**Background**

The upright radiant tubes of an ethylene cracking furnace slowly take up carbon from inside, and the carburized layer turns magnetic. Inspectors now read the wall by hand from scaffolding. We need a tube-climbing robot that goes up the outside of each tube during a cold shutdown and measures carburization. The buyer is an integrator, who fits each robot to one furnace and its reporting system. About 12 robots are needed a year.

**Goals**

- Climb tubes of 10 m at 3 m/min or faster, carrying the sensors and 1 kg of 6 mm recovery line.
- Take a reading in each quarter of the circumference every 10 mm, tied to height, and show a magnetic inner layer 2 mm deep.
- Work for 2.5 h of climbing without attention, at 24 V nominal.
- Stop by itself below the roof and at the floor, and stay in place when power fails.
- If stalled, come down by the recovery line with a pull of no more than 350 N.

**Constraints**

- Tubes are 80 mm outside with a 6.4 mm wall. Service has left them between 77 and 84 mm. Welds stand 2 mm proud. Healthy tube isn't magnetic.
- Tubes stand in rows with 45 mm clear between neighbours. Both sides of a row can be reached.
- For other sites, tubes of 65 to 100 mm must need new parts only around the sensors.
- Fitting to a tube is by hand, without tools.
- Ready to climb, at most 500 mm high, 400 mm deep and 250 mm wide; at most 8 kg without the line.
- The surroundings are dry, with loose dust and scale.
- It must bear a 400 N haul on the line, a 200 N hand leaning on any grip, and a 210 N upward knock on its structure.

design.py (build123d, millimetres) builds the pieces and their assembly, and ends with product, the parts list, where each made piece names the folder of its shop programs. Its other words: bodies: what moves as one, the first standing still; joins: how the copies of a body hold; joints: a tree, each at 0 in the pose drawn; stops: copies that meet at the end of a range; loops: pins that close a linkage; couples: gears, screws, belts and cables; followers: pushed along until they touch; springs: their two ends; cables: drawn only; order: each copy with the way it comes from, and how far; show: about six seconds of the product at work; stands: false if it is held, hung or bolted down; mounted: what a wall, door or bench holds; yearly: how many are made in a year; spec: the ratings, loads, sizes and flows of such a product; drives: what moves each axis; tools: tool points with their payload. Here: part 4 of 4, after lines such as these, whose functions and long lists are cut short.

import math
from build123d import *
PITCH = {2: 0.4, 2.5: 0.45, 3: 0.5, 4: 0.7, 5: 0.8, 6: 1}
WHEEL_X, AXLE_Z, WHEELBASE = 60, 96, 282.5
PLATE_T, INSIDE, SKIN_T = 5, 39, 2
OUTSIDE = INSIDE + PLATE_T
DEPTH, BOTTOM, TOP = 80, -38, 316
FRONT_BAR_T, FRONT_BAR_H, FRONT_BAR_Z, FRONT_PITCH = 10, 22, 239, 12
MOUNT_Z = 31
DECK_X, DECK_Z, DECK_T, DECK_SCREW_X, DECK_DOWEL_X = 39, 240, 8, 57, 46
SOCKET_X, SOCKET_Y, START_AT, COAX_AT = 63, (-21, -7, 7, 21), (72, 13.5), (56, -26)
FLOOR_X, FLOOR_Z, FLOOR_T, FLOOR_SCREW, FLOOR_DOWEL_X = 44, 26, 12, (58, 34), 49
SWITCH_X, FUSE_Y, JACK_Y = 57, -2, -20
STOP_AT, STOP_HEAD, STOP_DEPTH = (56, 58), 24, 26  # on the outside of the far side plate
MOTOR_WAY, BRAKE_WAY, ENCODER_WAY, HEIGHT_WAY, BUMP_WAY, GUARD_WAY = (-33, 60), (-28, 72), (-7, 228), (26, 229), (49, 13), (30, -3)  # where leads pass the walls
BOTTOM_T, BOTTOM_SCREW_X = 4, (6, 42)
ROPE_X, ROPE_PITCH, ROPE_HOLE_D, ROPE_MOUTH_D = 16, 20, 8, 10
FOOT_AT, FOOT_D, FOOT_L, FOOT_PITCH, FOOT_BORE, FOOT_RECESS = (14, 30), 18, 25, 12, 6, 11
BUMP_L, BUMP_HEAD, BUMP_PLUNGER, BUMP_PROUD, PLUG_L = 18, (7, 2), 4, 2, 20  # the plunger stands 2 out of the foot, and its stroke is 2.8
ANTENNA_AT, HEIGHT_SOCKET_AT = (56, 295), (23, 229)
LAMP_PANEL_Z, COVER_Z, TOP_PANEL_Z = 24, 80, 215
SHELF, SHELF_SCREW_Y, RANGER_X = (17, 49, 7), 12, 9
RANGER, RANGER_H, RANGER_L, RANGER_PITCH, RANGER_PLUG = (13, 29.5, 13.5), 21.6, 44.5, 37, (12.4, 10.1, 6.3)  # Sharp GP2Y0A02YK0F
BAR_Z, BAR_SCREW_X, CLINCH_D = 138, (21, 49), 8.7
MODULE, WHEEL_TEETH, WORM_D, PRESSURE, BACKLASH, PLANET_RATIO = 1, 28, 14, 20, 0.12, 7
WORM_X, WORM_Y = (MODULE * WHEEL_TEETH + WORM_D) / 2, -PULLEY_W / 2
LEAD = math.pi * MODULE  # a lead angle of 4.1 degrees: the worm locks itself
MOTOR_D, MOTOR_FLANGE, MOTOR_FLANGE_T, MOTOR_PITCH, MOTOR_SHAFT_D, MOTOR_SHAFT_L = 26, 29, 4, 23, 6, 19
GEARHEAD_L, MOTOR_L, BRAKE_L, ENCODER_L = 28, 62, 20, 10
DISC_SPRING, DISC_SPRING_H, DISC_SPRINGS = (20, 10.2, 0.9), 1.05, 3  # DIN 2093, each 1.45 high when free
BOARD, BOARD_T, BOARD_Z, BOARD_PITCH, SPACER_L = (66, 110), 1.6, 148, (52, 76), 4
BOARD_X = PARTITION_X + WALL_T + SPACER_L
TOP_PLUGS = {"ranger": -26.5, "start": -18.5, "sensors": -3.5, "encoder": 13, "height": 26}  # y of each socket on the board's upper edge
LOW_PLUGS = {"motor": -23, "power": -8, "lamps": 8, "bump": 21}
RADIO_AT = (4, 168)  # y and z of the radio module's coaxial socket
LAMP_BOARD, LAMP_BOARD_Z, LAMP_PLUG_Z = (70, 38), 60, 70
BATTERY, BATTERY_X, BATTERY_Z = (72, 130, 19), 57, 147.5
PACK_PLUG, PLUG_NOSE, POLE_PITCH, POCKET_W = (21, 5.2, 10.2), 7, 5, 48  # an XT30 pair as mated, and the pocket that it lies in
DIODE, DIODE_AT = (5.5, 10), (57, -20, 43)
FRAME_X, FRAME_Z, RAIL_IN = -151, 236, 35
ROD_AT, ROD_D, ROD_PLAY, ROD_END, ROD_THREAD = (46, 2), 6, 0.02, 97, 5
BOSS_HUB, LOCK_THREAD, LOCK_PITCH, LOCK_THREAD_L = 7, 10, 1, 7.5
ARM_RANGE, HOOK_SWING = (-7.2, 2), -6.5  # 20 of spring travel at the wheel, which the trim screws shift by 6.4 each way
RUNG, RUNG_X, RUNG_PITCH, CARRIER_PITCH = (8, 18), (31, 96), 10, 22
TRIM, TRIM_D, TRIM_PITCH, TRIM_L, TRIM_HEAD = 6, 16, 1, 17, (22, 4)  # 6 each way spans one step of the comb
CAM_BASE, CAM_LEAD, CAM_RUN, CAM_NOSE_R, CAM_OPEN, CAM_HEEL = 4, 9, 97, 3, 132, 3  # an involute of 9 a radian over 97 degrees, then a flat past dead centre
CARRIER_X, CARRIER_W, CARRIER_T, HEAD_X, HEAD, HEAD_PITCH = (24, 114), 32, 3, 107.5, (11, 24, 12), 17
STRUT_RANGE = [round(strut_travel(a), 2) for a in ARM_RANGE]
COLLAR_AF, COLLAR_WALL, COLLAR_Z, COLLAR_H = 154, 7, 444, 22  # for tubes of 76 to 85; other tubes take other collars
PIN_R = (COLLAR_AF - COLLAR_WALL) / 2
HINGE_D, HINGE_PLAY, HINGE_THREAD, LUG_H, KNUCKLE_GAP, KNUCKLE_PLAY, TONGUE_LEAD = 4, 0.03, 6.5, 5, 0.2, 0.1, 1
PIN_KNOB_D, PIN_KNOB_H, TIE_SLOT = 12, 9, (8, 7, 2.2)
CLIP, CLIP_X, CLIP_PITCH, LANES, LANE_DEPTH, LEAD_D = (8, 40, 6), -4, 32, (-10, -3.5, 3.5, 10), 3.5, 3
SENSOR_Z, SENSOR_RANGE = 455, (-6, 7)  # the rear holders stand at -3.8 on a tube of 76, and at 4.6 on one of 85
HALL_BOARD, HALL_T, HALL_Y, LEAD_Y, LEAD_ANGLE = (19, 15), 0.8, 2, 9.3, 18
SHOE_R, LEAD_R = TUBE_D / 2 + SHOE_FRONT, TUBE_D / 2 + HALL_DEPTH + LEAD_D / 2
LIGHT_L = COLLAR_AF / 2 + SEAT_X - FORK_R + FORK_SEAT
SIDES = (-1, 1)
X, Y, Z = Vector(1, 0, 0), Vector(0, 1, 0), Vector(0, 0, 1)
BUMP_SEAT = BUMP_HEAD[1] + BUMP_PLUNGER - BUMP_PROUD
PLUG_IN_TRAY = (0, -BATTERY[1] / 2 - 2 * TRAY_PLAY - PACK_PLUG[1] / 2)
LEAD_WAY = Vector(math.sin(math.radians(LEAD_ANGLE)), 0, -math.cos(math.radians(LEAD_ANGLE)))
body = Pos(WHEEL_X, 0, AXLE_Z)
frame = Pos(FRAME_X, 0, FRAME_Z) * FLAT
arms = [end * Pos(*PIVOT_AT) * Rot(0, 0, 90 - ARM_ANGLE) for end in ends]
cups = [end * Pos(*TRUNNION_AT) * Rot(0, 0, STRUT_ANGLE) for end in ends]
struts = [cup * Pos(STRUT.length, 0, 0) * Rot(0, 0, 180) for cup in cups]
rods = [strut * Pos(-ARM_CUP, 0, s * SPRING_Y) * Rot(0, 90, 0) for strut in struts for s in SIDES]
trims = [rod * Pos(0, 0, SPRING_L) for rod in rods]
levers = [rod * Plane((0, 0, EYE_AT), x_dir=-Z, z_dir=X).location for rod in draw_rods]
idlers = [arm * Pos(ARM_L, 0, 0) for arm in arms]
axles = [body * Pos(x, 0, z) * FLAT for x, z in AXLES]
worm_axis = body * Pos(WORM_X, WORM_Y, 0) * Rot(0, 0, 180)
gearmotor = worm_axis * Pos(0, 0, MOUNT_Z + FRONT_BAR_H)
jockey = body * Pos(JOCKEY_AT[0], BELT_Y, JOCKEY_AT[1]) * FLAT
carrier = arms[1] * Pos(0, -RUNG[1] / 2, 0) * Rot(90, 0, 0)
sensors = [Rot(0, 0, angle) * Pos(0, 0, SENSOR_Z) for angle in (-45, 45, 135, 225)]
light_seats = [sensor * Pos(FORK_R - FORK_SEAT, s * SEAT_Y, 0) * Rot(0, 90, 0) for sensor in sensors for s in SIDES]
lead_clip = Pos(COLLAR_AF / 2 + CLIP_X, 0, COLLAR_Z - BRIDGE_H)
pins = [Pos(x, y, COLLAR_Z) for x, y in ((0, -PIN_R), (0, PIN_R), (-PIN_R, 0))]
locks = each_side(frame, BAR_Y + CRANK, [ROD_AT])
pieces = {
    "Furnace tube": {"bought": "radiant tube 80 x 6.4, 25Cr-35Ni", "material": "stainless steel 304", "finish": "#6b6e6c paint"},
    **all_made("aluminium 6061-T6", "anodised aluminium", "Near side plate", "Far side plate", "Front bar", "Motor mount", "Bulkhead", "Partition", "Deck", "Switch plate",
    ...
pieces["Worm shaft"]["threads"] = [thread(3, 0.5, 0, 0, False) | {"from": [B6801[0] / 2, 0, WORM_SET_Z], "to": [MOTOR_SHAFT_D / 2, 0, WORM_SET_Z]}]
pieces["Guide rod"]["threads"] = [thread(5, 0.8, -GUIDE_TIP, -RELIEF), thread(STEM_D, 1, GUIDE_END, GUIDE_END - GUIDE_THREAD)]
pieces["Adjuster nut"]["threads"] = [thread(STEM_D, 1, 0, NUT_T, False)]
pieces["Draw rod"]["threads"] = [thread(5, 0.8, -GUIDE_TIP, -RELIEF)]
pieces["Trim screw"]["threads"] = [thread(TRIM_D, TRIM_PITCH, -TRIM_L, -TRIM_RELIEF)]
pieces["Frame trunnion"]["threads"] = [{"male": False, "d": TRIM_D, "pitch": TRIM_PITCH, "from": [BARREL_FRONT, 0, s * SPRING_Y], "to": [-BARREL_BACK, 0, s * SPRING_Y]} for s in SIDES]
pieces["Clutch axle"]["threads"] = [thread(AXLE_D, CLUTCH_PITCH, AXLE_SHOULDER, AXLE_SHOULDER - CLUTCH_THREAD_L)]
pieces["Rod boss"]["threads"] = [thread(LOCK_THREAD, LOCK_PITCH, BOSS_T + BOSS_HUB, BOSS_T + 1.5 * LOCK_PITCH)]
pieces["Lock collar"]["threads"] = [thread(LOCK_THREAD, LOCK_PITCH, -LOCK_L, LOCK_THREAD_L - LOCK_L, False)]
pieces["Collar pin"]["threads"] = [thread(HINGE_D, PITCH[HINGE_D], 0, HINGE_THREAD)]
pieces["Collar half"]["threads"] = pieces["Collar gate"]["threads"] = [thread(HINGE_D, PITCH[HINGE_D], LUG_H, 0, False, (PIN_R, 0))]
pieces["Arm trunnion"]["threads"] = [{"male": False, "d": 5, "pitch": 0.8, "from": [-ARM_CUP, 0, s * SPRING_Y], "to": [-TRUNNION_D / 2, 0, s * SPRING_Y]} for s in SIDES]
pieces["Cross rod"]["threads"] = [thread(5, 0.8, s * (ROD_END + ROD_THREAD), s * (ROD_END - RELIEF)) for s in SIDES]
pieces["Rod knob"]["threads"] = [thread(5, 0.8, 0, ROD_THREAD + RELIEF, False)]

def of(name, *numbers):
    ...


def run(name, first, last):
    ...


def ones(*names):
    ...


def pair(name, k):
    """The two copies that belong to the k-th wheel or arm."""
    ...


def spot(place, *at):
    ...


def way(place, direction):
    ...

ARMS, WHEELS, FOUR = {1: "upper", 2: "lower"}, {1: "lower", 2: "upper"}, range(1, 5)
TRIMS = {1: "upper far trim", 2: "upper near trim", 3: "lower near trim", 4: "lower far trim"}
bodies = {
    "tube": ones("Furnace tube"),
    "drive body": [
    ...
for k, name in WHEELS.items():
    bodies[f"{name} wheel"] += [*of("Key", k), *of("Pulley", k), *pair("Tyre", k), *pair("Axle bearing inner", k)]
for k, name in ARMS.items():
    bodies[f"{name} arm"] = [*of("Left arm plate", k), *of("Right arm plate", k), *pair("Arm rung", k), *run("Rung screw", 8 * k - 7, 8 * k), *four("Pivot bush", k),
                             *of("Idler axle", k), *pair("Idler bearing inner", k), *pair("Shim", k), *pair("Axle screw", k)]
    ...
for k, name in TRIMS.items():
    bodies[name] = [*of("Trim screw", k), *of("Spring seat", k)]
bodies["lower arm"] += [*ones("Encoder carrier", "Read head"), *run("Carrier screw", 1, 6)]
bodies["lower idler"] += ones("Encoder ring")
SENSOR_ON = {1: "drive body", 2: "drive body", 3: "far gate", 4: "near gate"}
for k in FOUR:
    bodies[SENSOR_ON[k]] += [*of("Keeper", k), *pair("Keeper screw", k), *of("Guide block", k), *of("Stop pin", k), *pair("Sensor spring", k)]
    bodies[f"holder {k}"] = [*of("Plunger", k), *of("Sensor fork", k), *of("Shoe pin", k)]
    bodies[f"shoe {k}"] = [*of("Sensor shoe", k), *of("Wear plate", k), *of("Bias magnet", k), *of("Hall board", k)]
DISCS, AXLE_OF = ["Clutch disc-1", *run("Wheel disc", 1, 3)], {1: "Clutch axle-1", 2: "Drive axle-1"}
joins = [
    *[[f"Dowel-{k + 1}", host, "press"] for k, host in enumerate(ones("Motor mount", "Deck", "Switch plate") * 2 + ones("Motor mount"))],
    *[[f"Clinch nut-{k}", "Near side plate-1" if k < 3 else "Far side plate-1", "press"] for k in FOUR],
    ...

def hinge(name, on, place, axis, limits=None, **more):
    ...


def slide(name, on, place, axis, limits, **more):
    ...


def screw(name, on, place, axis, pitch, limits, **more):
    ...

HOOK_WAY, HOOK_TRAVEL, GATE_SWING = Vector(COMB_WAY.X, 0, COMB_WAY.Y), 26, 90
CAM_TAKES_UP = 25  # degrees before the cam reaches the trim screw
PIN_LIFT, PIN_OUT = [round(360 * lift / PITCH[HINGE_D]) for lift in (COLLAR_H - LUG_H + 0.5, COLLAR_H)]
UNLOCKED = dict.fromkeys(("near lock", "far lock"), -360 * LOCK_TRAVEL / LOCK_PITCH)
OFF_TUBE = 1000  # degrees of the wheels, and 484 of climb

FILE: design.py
joints = [
    slide("climb", "tube", body, Z, (-40, 490), moves="drive body", comes_out=True),
    hinge("lower wheel", "drive body", axles[0], Y),
    hinge("upper wheel", "drive body", axles[1], Y),
    hinge("jockey", "drive body", jockey, Y),
    hinge("worm", "drive body", worm_axis, Z),
    hinge("rotor", "drive body", gearmotor * Pos(0, 0, GEARHEAD_L + MOTOR_L / 2), Z),
    # The frame is hooked on with its arms drawn back, and the lock collars then hold the rod in the slots' ends. Of the six slots only the one in use is a joint
    {"name": "hook", "type": "turn-slide", "on": "drive body", "moves": "clamp frame", "at": spot(frame, *ROD_AT, 0), "axis": list(HOOK_WAY), "about": [0, 1, 0],
     "range": {"slide": [0, HOOK_TRAVEL], "turn": [-2, 2]}, "holds_by": ["Cross rod-1", "Near side bar-1"], "comes_out": True,
     "after": {f"{name} arm": HOOK_SWING for name in ARMS.values()} | UNLOCKED},
    *[screw(name, "clamp frame", place, way(place, Z), LOCK_PITCH, (back, 0), holds_by=[f"Drag screw-{k}", f"Rod boss-{k}"]) for k, (name, back), place in zip((1, 2), UNLOCKED.items(), locks)],
    hinge("far gate", "drive body", pins[1], -Z, (0, GATE_SWING), after={"lock pin": PIN_LIFT, "near gate": GATE_SWING}),
    hinge("near gate", "drive body", pins[0], Z, (0, GATE_SWING), after={"lock pin": PIN_LIFT}),
    screw("lock pin", "near gate", pins[2], Z, PITCH[HINGE_D], (0, PIN_OUT), holds_by=["Collar pin-3", "Collar gate-2"], comes_out=True),
]
couples = [
    {"follows": "rotor", "drive": "worm", "ratio": PLANET_RATIO, "between": ["Motor rotor-1", "Gearhead output-1"], "unit": True},
    {"follows": "worm", "drive": "lower wheel", "ratio": WHEEL_TEETH, "between": ["Worm-1", "Worm wheel-1"]},
    {"follows": "upper wheel", "drive": "lower wheel", "between": ["Pulley-2", "Pulley-1"], "belt": "Belt-1"},
    {"follows": "jockey", "drive": "lower wheel", "between": ["Jockey pulley-1", "Pulley-1"], "belt": "Belt-1"},
    {"follows": "climb", "drive": "lower wheel", "between": ["Furnace tube-1", "Tyre-1"], "friction": True},
]
loops, followers, springs = [], [], []
stops = [{"joint": name, "at": 0, "between": [f"Lock collar-{k}", bar]} for k, name, bar in zip((1, 2), UNLOCKED, ones("Near side bar", "Far side bar"))]
for (k, name), arm, cup, strut, idler, lever, near, far in zip(ARMS.items(), arms, cups, struts, idlers, levers, (2, 3), (1, 4)):
    axis = Vector(way(arm, -Z))
    joints += [
        hinge(f"{name} arm", "clamp frame", arm, axis, ARM_RANGE, after={"lower wheel": OFF_TUBE}),
        hinge(f"{name} idler", f"{name} arm", idler, Y),
        hinge(f"{name} strut", f"{name} arm", strut, axis),
        slide(f"{name} spring seat", f"{name} strut", cup, way(cup, -X), STRUT_RANGE),
        hinge(f"{name} lever", f"{name} strut", lever, way(lever, Z), (0, CAM_OPEN), holds_by=[f"Wave washer-{2 * k}", f"Cam lever-{k}"], after={f"{name} arm": HOOK_SWING}),
        *[screw(TRIMS[n], f"{name} spring seat", trims[n - 1], way(trims[n - 1], Z), TRIM_PITCH, [s * 360 * TRIM / TRIM_PITCH for s in SIDES],
                holds_by=[f"Trim screw-{n}", f"Frame trunnion-{k}"], after={f"{name} arm": -1}) for n in (near, far)],
    ]
    loops.append({"between": [f"{name} spring seat", "clamp frame"], "at": spot(cup, 0, 0, 0), "axis": list(axis)})
    stops += [
        {"joint": f"{name} arm", "at": ARM_RANGE[0], "between": [f"Guide rod-{k}", f"Spring seat-{near}"]},
        {"joint": f"{name} arm", "at": ARM_RANGE[1], "between": [f"Adjuster nut-{k}", f"Trim screw-{near}"]},
        {"joint": f"{name} lever", "at": 0, "between": [f"Cam lever-{k}", f"Draw rod-{k}"]},
        {"joint": f"{name} lever", "at": CAM_OPEN, "between": [f"Lever stop-{k}", f"Draw rod-{k}"]},
    ]
    couples.append({"follows": f"{name} idler", "drive": "climb", "between": [f"Tyre-{3 * k + 2}", "Furnace tube-1"], "friction": True})
    springs += [{"copy": f"Clamp spring-{n}", "from": [f"{name} strut", spot(rods[n - 1], 0, 0, 0)], "to": [TRIMS[n], spot(trims[n - 1], 0, 0, 0)]} for n in (near, far)]
for k, sensor in zip(FOUR, sensors):
    joints += [
        slide(f"holder {k}", SENSOR_ON[k], sensor * Pos(COLLAR_AF / 2, 0, 0), way(sensor, X), SENSOR_RANGE),
        hinge(f"shoe {k}", f"holder {k}", sensor * Pos(SHOE_R, 0, 0), way(sensor, Y), (-6, 6)),
    ]
    followers.append({"joint": f"holder {k}", "between": [f"Wear plate-{k}", "Furnace tube-1"], "toward": -1})
    springs += [{"copy": copy, "from": [f"holder {k}", spot(place, 0, 0, 0)], "to": [SENSOR_ON[k], spot(place, 0, 0, LIGHT_L)]} for copy, place in zip(pair("Sensor spring", k), light_seats[2 * k - 2:])]


def put(copies, direction=None, travel=20, **more):
    step = {"put": [copies] if isinstance(copies, str) else copies, **more}
    return step | ({"from": list(direction), "travel": travel} if direction is not None else {})


def group(name, steps, direction=None, travel=20, **more):
    """Built aside, then put in as one."""
    return [{"group": name, "steps": steps}, put("@" + name, direction, travel, **more)]


def rings(name, k):
    return [f"{name} inner-{k}", f"{name} outer-{k}"]


def both_sides(name, count, travel=20, first=1, out=-Y):
    half = first + count // 2
    return [put(run(name, first, half - 1), out, travel), put(run(name, half, first + count - 1), -out, travel)]


def wheel_end(k, out):
    disc = group(f"disc {k}", [put(DISCS[k - 1]), put(f"Tyre-{k}", -out, 10)], out, 30)
    if k == 1:  # the nut is drawn up until the axle slips at 7 N m
        keeper = [*[put(spring, out, 16) for spring in run("Disc spring", 1, DISC_SPRINGS)], put("Clutch nut-1", out, 12)]
    else:
        keeper = [put(f"Circlip-{k - 1}", -X, 15)]
    return [*disc, *keeper, put(rings("Axle bearing", k), out, 10)]


def keyed_axle(k):
    return [put(AXLE_OF[k]), put(f"Key-{k}", X, 6)]


def dowelled(name, k):
    return [put(f"{name}-1"), put(f"Dowel-{k}", -Y, 10), put(f"Dowel-{k + 3}", Y, 10)]


gear_unit = [
    put("Gear case-1"),
    put("Shaft seal-2", -Y, 6),
    put("Clutch cone-1", Y, 28),
    put("Worm wheel-1", Y, 20),
    put("Clutch cone-2", Y, 14),
    *group("worm", [put("Worm shaft-1"), put("Worm-1", -Z, 42), put("Worm pin-1", X, 16), put(rings("Neck bearing", 1), Z, 20)], Z, 56, lead=round(LEAD, 4), at=spot(worm_axis, 0, 0, 0)),
    put("Worm spacer-1", -Z, 22),
    put(rings("Foot bearing", 1), -Z, 12),
    put("Foot cap-1", -Z, 6),
    put(run("Foot cap screw", 1, 2), -Z, 12),
    *group("lid", [put("Gear lid-1"), put("Shaft seal-1", Y, 6)], Y, 12),
    put(run("Lid screw", 1, 2), Y, 10),
    *group("mount", [*dowelled("Motor mount", 1), put("Dowel-7", -Y, 10)], Z, 18),
    put(run("Case screw", 1, 4), Z, 32),
    put(ones("Gearhead", "Gearhead output", "Motor", "Motor rotor", "Brake", "Motor encoder"), Z, 22),
    put(run("Motor screw", 1, 4), Z, 125),
    put("Worm set screw-1", -X, 22),
    *group("lower axle", keyed_axle(1), Y, 70),
    put("Pulley-1", Y, 38),
    *wheel_end(2, Y),
    *wheel_end(1, -Y),
]
drive_body = [
    *group("near plate", [put("Near side plate-1"), put(run("Clinch nut", 1, 2), Y, 5), put("Antenna-1", -Y, 12)]),
    *group("gear unit", gear_unit, Y, 30),
    *group("upper axle", [*keyed_axle(2), put("Axle sleeve-1", Y, 70), put("Pulley-2", Y, 38), *wheel_end(3, -Y)], Y, 30),
    put(ones("Front bar", "Bulkhead"), Y, 30),
    *group("electrics", [
        put("Partition-1"), put(run("Standoff", 1, 4), -X, 12), put("Dust plate-1", X, 8), put([*run("Dust screw", 1, 2), *run("Grommet", 1, 5)], X, 10),
        put("Thermal pad-1", X, 6), put("Controller board-1", X, 12), put(run("Pillar", 1, 4), X, 10)], Y, 30),
    *group("deck", [*dowelled("Deck", 2), put([*run("Socket", 1, 4), "Start button-1", "Long grommet-1"], Z, 16)], Y, 30),
    *group("switch plate", [*dowelled("Switch plate", 3), put(ones("Fuse holder", "Charging socket"), -Z, 30), put("Long grommet-2", Z, 14)], Y, 30),
    put(run("Body screw", 1, 10), -Y, 14),
    *group("tensioner", [put("Tensioner slide-1"), put(ones("Jockey stud", "Jockey pulley"), -Y, 12)], Y, 40),
    put("Belt-1", in_place="wound"),  # an endless belt, laid slack over the flanges and tensioned later
    *wheel_end(4, Y),
    *group("far plate", [put("Far side plate-1"), put(run("Clinch nut", 3, 4), -Y, 5), put(["Socket-5", "Stop button-1"], Y, 28)], Y, 30),
    put(run("Body screw", 11, 20), Y, 14),
    put(run("Slide washer", 1, 2), Y, 5),
    put(run("Slide screw", 1, 2), Y, 18),
    *group("bottom", [put("Bottom plate-1"), put("Grommet-6", Z, 8), *group("foot", [put("Foot-1"), put("Bump switch-1", -Z, 22)], -Z, 8), put(run("Foot screw", 1, 2), Z, 12)], -Z, 25),
    put(run("Bottom screw", 1, 4), -Z, 10),
    put("Charging diode-1", X, 30),
    # The board's sockets lie open toward the back: every lead is plugged in before the tray goes in.
    put("Battery tray-1", X, 30),
    put(run("Tray screw", 1, 4), X, 30),
    *group("lamp panel", [
        put("Lamp panel-1"), put([*run("Light pipe", 1, 5), *run("Lamp screw", 1, 2)], X, 12), put(run("Spacer", 1, 2), -X, 10), put("Lamp board-1", -X, 10),
        put(run("Lamp nut", 1, 2), -X, 6)], X, 20),
    *group("top panel", [
        put("Top panel-1"), put("Ranger shelf-1", X, 8), put(run("Shelf screw", 1, 2), -X, 10), put("Ranger-1", X, 10), put(run("Ranger screw", 1, 2), Z, 30)], X, 15),
    put(run("Panel screw", 1, 4), X, 10),
    *group("pack plug", [put("Battery socket-1"), put("Battery plug-1", Y, 10)], Z, 0, path=[list(Z * 8), list(X * 30)]),
    *group("pack", [put("Battery-1"), put("Pull ribbon-1", (X + Z).normalized(), 5)], X, 30),
    *group("cover", [put("Battery cover-1"), put("Battery pad-1", -X, 5)], X, 10),
    *both_sides("Toggle latch", 4, 12),
    *both_sides("Latch screw", 8, 14),
    *both_sides("Bar pad", 2, 10),
    put("Near side bar-1", -Y, 10),
    put(run("Bar screw", 1, 2), -Y, 22),
    put("Near bracket-1", -Y, 10),
    put("Far bracket-1", Y, 10),
    *both_sides("Bracket screw", 8, 14),
    *group("bridge", [put("Bridge-1"), put("Lead clip-1", -Z, 8), put(run("Clip screw", 1, 2), -Z, 14)], Z, 32),
    *both_sides("Bridge screw", 8, 16),
    put(run("Plug", 1, 4), Z, 8),
    put("Plug-5", Y, 8),
]


def arm_steps(k):
    out, push = Vector(way(arms[k - 1], Z)), Vector(way(struts[k - 1], X))
    a, b = 2 * k - 1, 2 * k
    plate = lambda hand, first, side: [put(f"{hand} arm plate-{k}"), put(of("Pivot bush", first, first + 1), side, 8)]
    idler = [put(f"Idler spool-{k}"), put(f"Tyre-{b + 4}", out, 52), *([put("Encoder ring-1", out, 30)] if k == 2 else []),
             *group(f"idler disc {k}", [put(f"Idler disc-{k}"), put(f"Tyre-{a + 4}", -out, 18)], out, 12),
             put(rings("Idler bearing", a), out, 10), put(f"Idler axle-{k}", -out, 62), put(rings("Idler bearing", b), -out, 12), put(f"Shim-{a}", out, 4), put(f"Shim-{b}", -out, 4)]
    seats = [step for n in (a, b) for step in group(f"trim {n}", [put(f"Trim screw-{n}"), put(f"Spring seat-{n}", -push, 24)], push, 20)]
    shut, across = Vector(way(levers[k - 1], Y)), Vector(way(levers[k - 1], Z))
    strut = [put(f"Arm trunnion-{k}"), put([f"Guide rod-{k}", f"Draw rod-{k}"], push, 14), put(pair("Clamp spring", k), push, 76),
             *group(f"seats {k}", [put(f"Frame trunnion-{k}"), *seats], push, 36), put(f"Adjuster nut-{k}", push, 10), put(f"Nut set screw-{k}", shut, 8),
             put(f"Wave washer-{a}", across, 2), put(f"Wave washer-{b}", -across, 2),
             *group(f"lever {k}", [put(f"Cam lever-{k}"), put(f"Lever stop-{k}", Y, 16)], shut, 26), put(f"Lever pin-{k}", Y, 16)]
    steps = [
        *group(f"left plate {k}", plate("Left", 4 * k - 3, out)),
        put(pair("Arm rung", k), -out, 10),
        *group(f"idler {k}", idler, -out, 10),
        *group(f"strut {k}", strut, push, 0, path=[list(-out * 8), list(push * 40)]),
        *group(f"right plate {k}", plate("Right", 4 * k - 1, -out), -out, 12),
        *both_sides("Rung screw", 8, 14, 8 * k - 7, out),
        *both_sides("Axle screw", 2, 15, a, out),
    ]
    if k == 2:
        front = Vector(way(carrier, Z))
        steps += [*group("carrier", [put("Encoder carrier-1"), put("Read head-1", -front, 8), put(run("Carrier screw", 5, 6), front, 10)], front, 30), put(run("Carrier screw", 1, 4), front, 10)]
    return steps


clamp_frame = [
    put("Near rail-1"),
    put([*run("Cross bar", 1, 2), *run("Tie bar", 1, 4)], Y, 10),
    *group("upper arm", arm_steps(1), Y, 85),
    *group("lower arm", arm_steps(2), Y, 85),
    put("End block-1", Z, 22),
    put("End block-2", -Z, 22),
    put(run("Rail screw", 1, 16), -Y, 14),
    put(run("Pivot pin", 1, 2), Y, 82),
    put("Far rail-1", Y, 10),
    put(run("Rail screw", 17, 32), Y, 14),
    *both_sides("Pivot cap", 4, 6),
    *both_sides("Cap screw", 16, 10),
    *both_sides("Rod boss", 2, 8),
    *both_sides("Boss screw", 8, 15),
    put("Cross rod-1", Y, 160),
    put(run("Boss set screw", 1, 2), -X, 14),
    *both_sides("Lock collar", 2, 55),
    put(run("Drag screw", 1, 2), -X, 6),
    put(ones("Upper back plate", "Lower back plate"), -X, 0, path=[list(-X * 4), list(-Y * 85)]),
    put(run("Back screw", 1, 8), -X, 10),
]


def sensor_steps(k):
    out, side = Vector(way(sensors[k - 1], X)), Vector(way(sensors[k - 1], Y))
    return [
        put(f"Sensor fork-{k}"),
        put(f"Plunger-{k}", out, 9),
        *group(f"shoe {k}", [put(f"Sensor shoe-{k}"), put(f"Wear plate-{k}", -out, 4), put(f"Hall board-{k}", out, 12), put(f"Bias magnet-{k}", out, 12)], -out, 14),
        put(f"Shoe pin-{k}", side, 42),
        put(pair("Sensor spring", k), out, 20),
        put(f"Guide block-{k}", out, 34),
        put(f"Stop pin-{k}", -Z, 14),
    ]


collar = [
    put("Collar half-1", Z, 25),
    put(run("Collar screw", 1, 2), X, 15),
    put("Collar gate-1", Y, 12),
    put("Collar gate-2", (-X - Y).normalized(), 15),
    put(run("Collar pin", 1, 3), Z, 25),
    *[step for k in FOUR for step in group(f"sensor {k}", sensor_steps(k), Z, 32)],
    put(run("Keeper", 1, 4), Z, 8),
    put(run("Keeper screw", 1, 8), Z, 14),
]
order = [
    *drive_body,
    *collar,
    *group("clamp frame", clamp_frame, Y, 190),
    put("Far side bar-1", Y, 42),
    put(run("Bar screw", 3, 4), Y, 22),
    *both_sides("Rod sleeve", 2, 36),
    *both_sides("Rod knob", 2, 10),
    put("Furnace tube-1", -Z, 490),
]


def lead(d, finish, *stretches):
    """A cable along corners, each bent to 3.3 diameters. A stretch is a body, a place, and corners in that place."""
    corners = [(name, Vector(spot(place, *p))) for name, place, *points in stretches for p in points]
    ways = [(b - a).normalized() for (_, a), (_, b) in zip(corners, corners[1:])]
    through = [(*corners[0], ways[0])]
    for (name, p), before, after in zip(corners[1:], ways, ways[1:]):
        setback = 3.3 * d * math.tan(math.radians(before.get_angle(after)) / 2)
        through += [(name, p - before * setback, before), (name, p + after * setback, after)]
    through.append((*corners[-1], ways[-1]))
    return {"d": d, "finish": finish, "through": [[name, [round(v, 2) for v in p], [round(v, 4) for v in w]] for name, p, w in through]}


def wire(d, finish, *corners):
    return lead(d, finish, ("drive body", body, *corners))


PLUG_X = BOARD_X + BOARD_T + 2.5
BOARD_TOP, BOARD_FOOT = BOARD_Z + BOARD[1] / 2, BOARD_Z - BOARD[1] / 2
TERMINAL_Z, FUSE_IN_X, FUSE_OUT_X = FLOOR_Z + 26, SWITCH_X + 2.5, SWITCH_X - 2.5
PLUG_Z, PLUG_END, PACK_END, DUCT_Z = BATTERY_Z + PLUG_IN_TRAY[1], PACK_PLUG[0] / 2, BATTERY_Z - BATTERY[1] / 2, BOARD_FOOT - 7
PLUS_X, MID_X, MINUS_X = [BATTERY_X + (PACK_PLUG[2] + s * POLE_PITCH) / 2 for s in (1, 0, -1)]
STOP_END, DIODE_TOP = OUTSIDE - STOP_DEPTH, DIODE_AT[2] + DIODE[1]
MOTOR_TOP = MOUNT_Z + FRONT_BAR_H + GEARHEAD_L + MOTOR_L
RANGER_LEAD_Z = TOP_PANEL_Z + SHELF[2] + RANGER_PLUG[2] / 2
RED, BLACK, GREY, YELLOW = "red rubber", "black rubber", "grey rubber", "yellow rubber"


def down_to(plug, z, shift=0):
    return [(PLUG_X, TOP_PLUGS[plug] + shift, z), (PLUG_X, TOP_PLUGS[plug] + shift, BOARD_TOP)]


def up_to(plug, z, shift=0):
    return [(PLUG_X, LOW_PLUGS[plug] + shift, z), (PLUG_X, LOW_PLUGS[plug] + shift, BOARD_FOOT)]


def sensor_lead(k, socket_y, lane_y):
    """Three cores in a sheath: out of the shoe's foot and away from the tube, round under the collar, through the clip under the bridge, and over the bulkhead to its plug."""
    side, (clip_x, _, run_z) = math.copysign(1, lane_y), spot(lead_clip, 0, 0, -LANE_DEPTH)
    start = Vector(LEAD_R, LEAD_Y, 0)
    stretches = [(f"shoe {k}", sensors[k - 1], tuple(start), tuple(start + LEAD_WAY * ((run_z - SENSOR_Z) / LEAD_WAY.Z)))]
    if k > 2:  # past the gate's hinge, where a loop lets the gate open; the strap that holds it there is left out
        stretches += [(SENSOR_ON[k], Location(), (-28, side * 63, run_z + 8)), ("drive body", Location(), (TIE_SLOT[0], side * PIN_R, COLLAR_Z - LEAD_D), (48, side * 48, run_z))]
    plug = (WHEEL_X + SOCKET_X, socket_y)
    return lead(LEAD_D, YELLOW, *stretches, ("drive body", Location(), (clip_x - CLIP[0] - (4 if k > 2 else 8), lane_y, run_z), (clip_x + 2 * CLIP[0], lane_y, run_z), (*plug, run_z),
                                             (*plug, AXLE_Z + DECK_Z + DECK_T + 1.5 + PLUG_L)))


# Rails
#   24 V (29.4 when full), 3.5 Ah from the battery, through its XT30 pair, the T 2.5 A fuse and the stop button to the board's power plug; 2.3 A at a weld, 2.7 A for a moment.
#   The charging socket, 29.4 V 1.5 A, feeds the pack through a Schottky diode and the same fuse; the pack can't drive a current out of it.
#   5 V, 0.5 A from the board's step-down converter: ranger. 3.3 V, 0.3 A from its regulator: processor and radio, encoders, lamps.
#   3.3 V, 30 mA from a low-noise regulator of their own: Hall elements and their converters.
# Loads
#   Motor, 1.6 A rated and 2.4 A peak: DRV8871 bridge, limited to 2.4 A and cooled by the partition; motor plug. Brake, 0.17 A, on without current: MOSFET with diode; motor plug.
#   Motor encoder and height encoder: counter inputs; encoder and height plugs.
#   Four Hall elements: two ADS1115, which read each against half their rail and read the rail too; yellow leads, deck sockets, sensors plug.
#   Ranger: analogue input; ranger plug. Start button and bump switch: inputs with pull-ups. Five lamps: outputs; lamps plug.
#   The stop button breaks the 24 V: the bridge goes dead and the brake falls in.
# A lead of two to six cores is drawn as one cable, and the plugs in the boards' sockets are left out
cables = [
    *[wire(2, colour, (x, POCKET_W / 2 - 1, PACK_END), (x, PLUG_END + 6, PLUG_Z), (x, PLUG_END, PLUG_Z)) for colour, x in ((RED, PLUS_X), (BLACK, MINUS_X))],
    # The socket's leads are slack enough for it to come out with the pack.
    wire(2, RED, (PLUS_X, -PLUG_END, PLUG_Z), (PLUS_X, -19, PLUG_Z), (PLUS_X + 3, -24, 55), (PLUS_X + 3, -10, 45), (FUSE_IN_X + 2.5, FUSE_Y, 48)),
    wire(2, RED, (SWITCH_X, FUSE_Y + 2.5, TERMINAL_Z), (SWITCH_X, FUSE_Y + 2.5, STOP_AT[1] + 2), (STOP_AT[0] + 3, STOP_END, STOP_AT[1] + 2)),
    wire(2, RED, (STOP_AT[0] - 3, STOP_END, STOP_AT[1] + 5), (STOP_AT[0] - 3, LOW_PLUGS["power"] + 3, STOP_AT[1] + 7), *up_to("power", DUCT_Z - 6, 1.25)),
    wire(2, BLACK, (MINUS_X, -PLUG_END, PLUG_Z), (MINUS_X, -19, PLUG_Z), (MINUS_X, -16, 62), (PLUG_X - 2, LOW_PLUGS["power"] - 3, 60), *up_to("power", DUCT_Z, -1.25)),
    wire(1.5, RED, (*DIODE_AT[:2], FLOOR_Z + 13), DIODE_AT),
    wire(1.5, RED, (*DIODE_AT[:2], DIODE_TOP), (*DIODE_AT[:2], DIODE_TOP + 5), (FUSE_OUT_X, FUSE_Y - 1.5, DIODE_TOP + 5), (FUSE_OUT_X, FUSE_Y - 1.5, TERMINAL_Z)),
    wire(1.5, BLACK, (SWITCH_X + 2, JACK_Y - 1.5, FLOOR_Z + 13), (MID_X + 1, JACK_Y - 8, FLOOR_Z + 20), (MID_X, JACK_Y - 6, 62), (MID_X, -19, PLUG_Z), (MID_X, -PLUG_END, PLUG_Z)),
    wire(3, BLACK, (WORM_X, WORM_Y - MOTOR_D / 2, MOTOR_TOP - 5), (WORM_X, MOTOR_WAY[0], MOTOR_TOP - 5), (WORM_X, *MOTOR_WAY), (SWITCH_X + 2, *MOTOR_WAY), *up_to("motor", DUCT_Z, -2.5)),

    wire(2, GREY, (WORM_X + 4, WORM_Y - 12.3, MOTOR_TOP + 12), (WORM_X + 7, BRAKE_WAY[0], MOTOR_TOP + 12), (WORM_X + 7, *BRAKE_WAY), (PLUG_X + 2, *BRAKE_WAY), *up_to("motor", DUCT_Z, 2.5)),
    wire(2, GREY, (WORM_X, WORM_Y, MOTOR_TOP + BRAKE_L + ENCODER_L), (WORM_X, *ENCODER_WAY), (PLUG_X, *ENCODER_WAY), *down_to("encoder", BOARD_TOP + 15)),
    wire(2, GREY, (DEPTH + RANGER_X - RANGER_PLUG[0], 0, RANGER_LEAD_Z), (DEPTH - 11, 0, RANGER_LEAD_Z), (DEPTH - 13, TOP_PLUGS["ranger"], RANGER_LEAD_Z - 3), *down_to("ranger", RANGER_LEAD_Z - 3)),
    wire(2, GREY, (*START_AT, DECK_Z - 3), (*START_AT, DECK_Z - 22), (SOCKET_X + 2, TOP_PLUGS["start"], DECK_Z - 22), *down_to("start", DECK_Z - 22)),
    wire(2, GREY, (*FOOT_AT, BOTTOM - BOTTOM_T - FOOT_L + BUMP_SEAT + BUMP_L), (*FOOT_AT, BOTTOM + 8), (FLOOR_X - 13, GUARD_WAY[0], BOTTOM + 8), (FLOOR_X - 13, *GUARD_WAY), (FLOOR_X + 8, *GUARD_WAY),
         (*BUMP_WAY, FLOOR_Z - 12), (*BUMP_WAY, STOP_AT[1] + 10), *up_to("bump", DUCT_Z - 4)),
    wire(2.5, GREY, (DEPTH - SKIN_T - SPACER_L - BOARD_T - 4, LOW_PLUGS["lamps"], LAMP_PLUG_Z), *up_to("lamps", LAMP_PLUG_Z)),
    wire(1.2, BLACK, (ANTENNA_AT[0], 3 - INSIDE, ANTENNA_AT[1]), (*COAX_AT, ANTENNA_AT[1]), (*COAX_AT, DECK_Z - 8), (PLUG_X + 3.5, RADIO_AT[0], BOARD_TOP + 15),
         (PLUG_X + 3.5, RADIO_AT[0], RADIO_AT[1] + 10), (PLUG_X - 1, *RADIO_AT)),
    *[sensor_lead(k, y, lane) for k, y, lane in zip((4, 1, 2, 3), SOCKET_Y, LANES)],
    *[wire(2.5, YELLOW, (SOCKET_X, y, DECK_Z - 2), (SOCKET_X, y, DECK_Z - 9), *down_to("sensors", BOARD_TOP + 10, y / 4)) for y in SOCKET_Y],
    lead(2, BLACK, ("lower arm", carrier, (HEAD_X, 0, 0), (HEAD_X, 0, CARRIER_T + 4.5), (RUNG_X[0], 0, CARRIER_T + 4.5)), ("clamp frame", Location(), (-62, 45, FRAME_Z - 40)),
         ("drive body", body, (-90, 76, BAR_Z - 30), (HEIGHT_SOCKET_AT[0] - 30, 76, BAR_Z + 10), (HEIGHT_SOCKET_AT[0], 76, HEIGHT_SOCKET_AT[1]), (HEIGHT_SOCKET_AT[0], OUTSIDE + 1.5 + PLUG_L, HEIGHT_SOCKET_AT[1]))),
    wire(2, BLACK, (HEIGHT_SOCKET_AT[0], INSIDE - 5, HEIGHT_SOCKET_AT[1]), (HEIGHT_SOCKET_AT[0], *HEIGHT_WAY), *down_to("height", HEIGHT_WAY[1])),
]


def both(joint, value):
    return {f"{name} {joint}": value for name in ARMS.values()}


product = {
    "name": "Tube-climbing carburization inspection robot",
    "yearly": 12,
    "pieces": pieces,
    "bodies": bodies,
    "joins": joins,
    "joints": joints,
    "loops": loops,
    "couples": couples,
    "followers": followers,
    "springs": springs,
    "stops": stops,
    "cables": cables,
    "order": order,
    # 72 mN m x 196 x 0.9 x 0.34 gives 4.3 N m at the wheels, and 112 mN m at the bridge's limit 6.7; 20 rpm on a rolling radius of 27.5 is 3.5 m/min.
    # Climbing takes 105 N, 2.9 N m, and for a moment 207 N, 5.7 N m, while a sprung wheel mounts a weld of 2.
    # On every tube the driven tyres are pressed on with 480 N: they grip with 340 N on a dry tube (0.7), 240 N on a dusty one (0.5), 140 N there while one of them mounts a weld.
    # Stalled, it is hauled down by the recovery line with 190 N, 300 N at a weld: the clutch slips at 7 N m, and the wheels roll. Hanging, it asks 2 N m of the clutch.
    "drives": [{"joint": "lower wheel", "by": ["Motor-1", "Motor rotor-1"], "rated": 4.3, "peak": 6.7, "speed": 120, "brake": True}],
    "tools": [{"on": "Bottom plate-1", "at": spot(body, ROPE_X, 0, BOTTOM - BOTTOM_T), "payload_kg": 1}],  # its payload beside the sensors: the recovery line that hangs from it
    "show": [
        {"move": both("lever", CAM_TAKES_UP) | UNLOCKED, "seconds": 0.4},
        {"move": both("lever", CAM_RUN) | both("arm", HOOK_SWING) | {"lock pin": PIN_LIFT}, "seconds": 0.5},
        {"move": both("lever", CAM_OPEN) | {"hook.slide": HOOK_TRAVEL, "near gate": 60}, "seconds": 0.5},
        {"move": {"hook.slide": 0, "far gate": 60}, "seconds": 0.5},
        {"move": both("lever", CAM_RUN) | dict.fromkeys(UNLOCKED, 0) | {"far gate": 0}, "seconds": 0.4},
        {"move": both("lever", CAM_TAKES_UP) | both("arm", 0) | {"near gate": 0}, "seconds": 0.5},
        {"move": both("lever", 0) | {"lock pin": 0}, "seconds": 0.4},
        {"move": {"lower wheel": -80}, "seconds": 0.9, "steady": True},
        {"move": {"lower wheel": 110}, "seconds": 1.8, "steady": True},
        {"move": {"lower wheel": 0}, "seconds": 1.1, "steady": True},
    ],
    "stands": False,
    "mounted": ["Furnace tube-1"],
    "spec": {
        "grams": 13200,
        "volts": 24,
        "watts": 30,
        "run_hours": 2.5,
        "work": [{"drive": "lower wheel", "by": "motor", "out": "climb", "travel": 170, "newtons": 40, "rated": 4300}],  # line and drag, on top of its weight
        "loads": [
            {"on": "End block-1", "newtons": 210, "way": [0, 0, 1]},  # three times its weight: a knock on the frame's end, which the lock collars bear
            {"on": "Bottom plate-1", "newtons": 400, "way": [0, 0, -1]},  # a hard haul on the recovery line
            {"on": "Foot-1", "newtons": 310, "way": [0, 0, 1]},  # it lands with its weight and all that the drive gives
            {"on": "Rod knob-1", "newtons": 200, "way": [1, 0, 0]},  # a hand that leans on it
        ],
    },
}
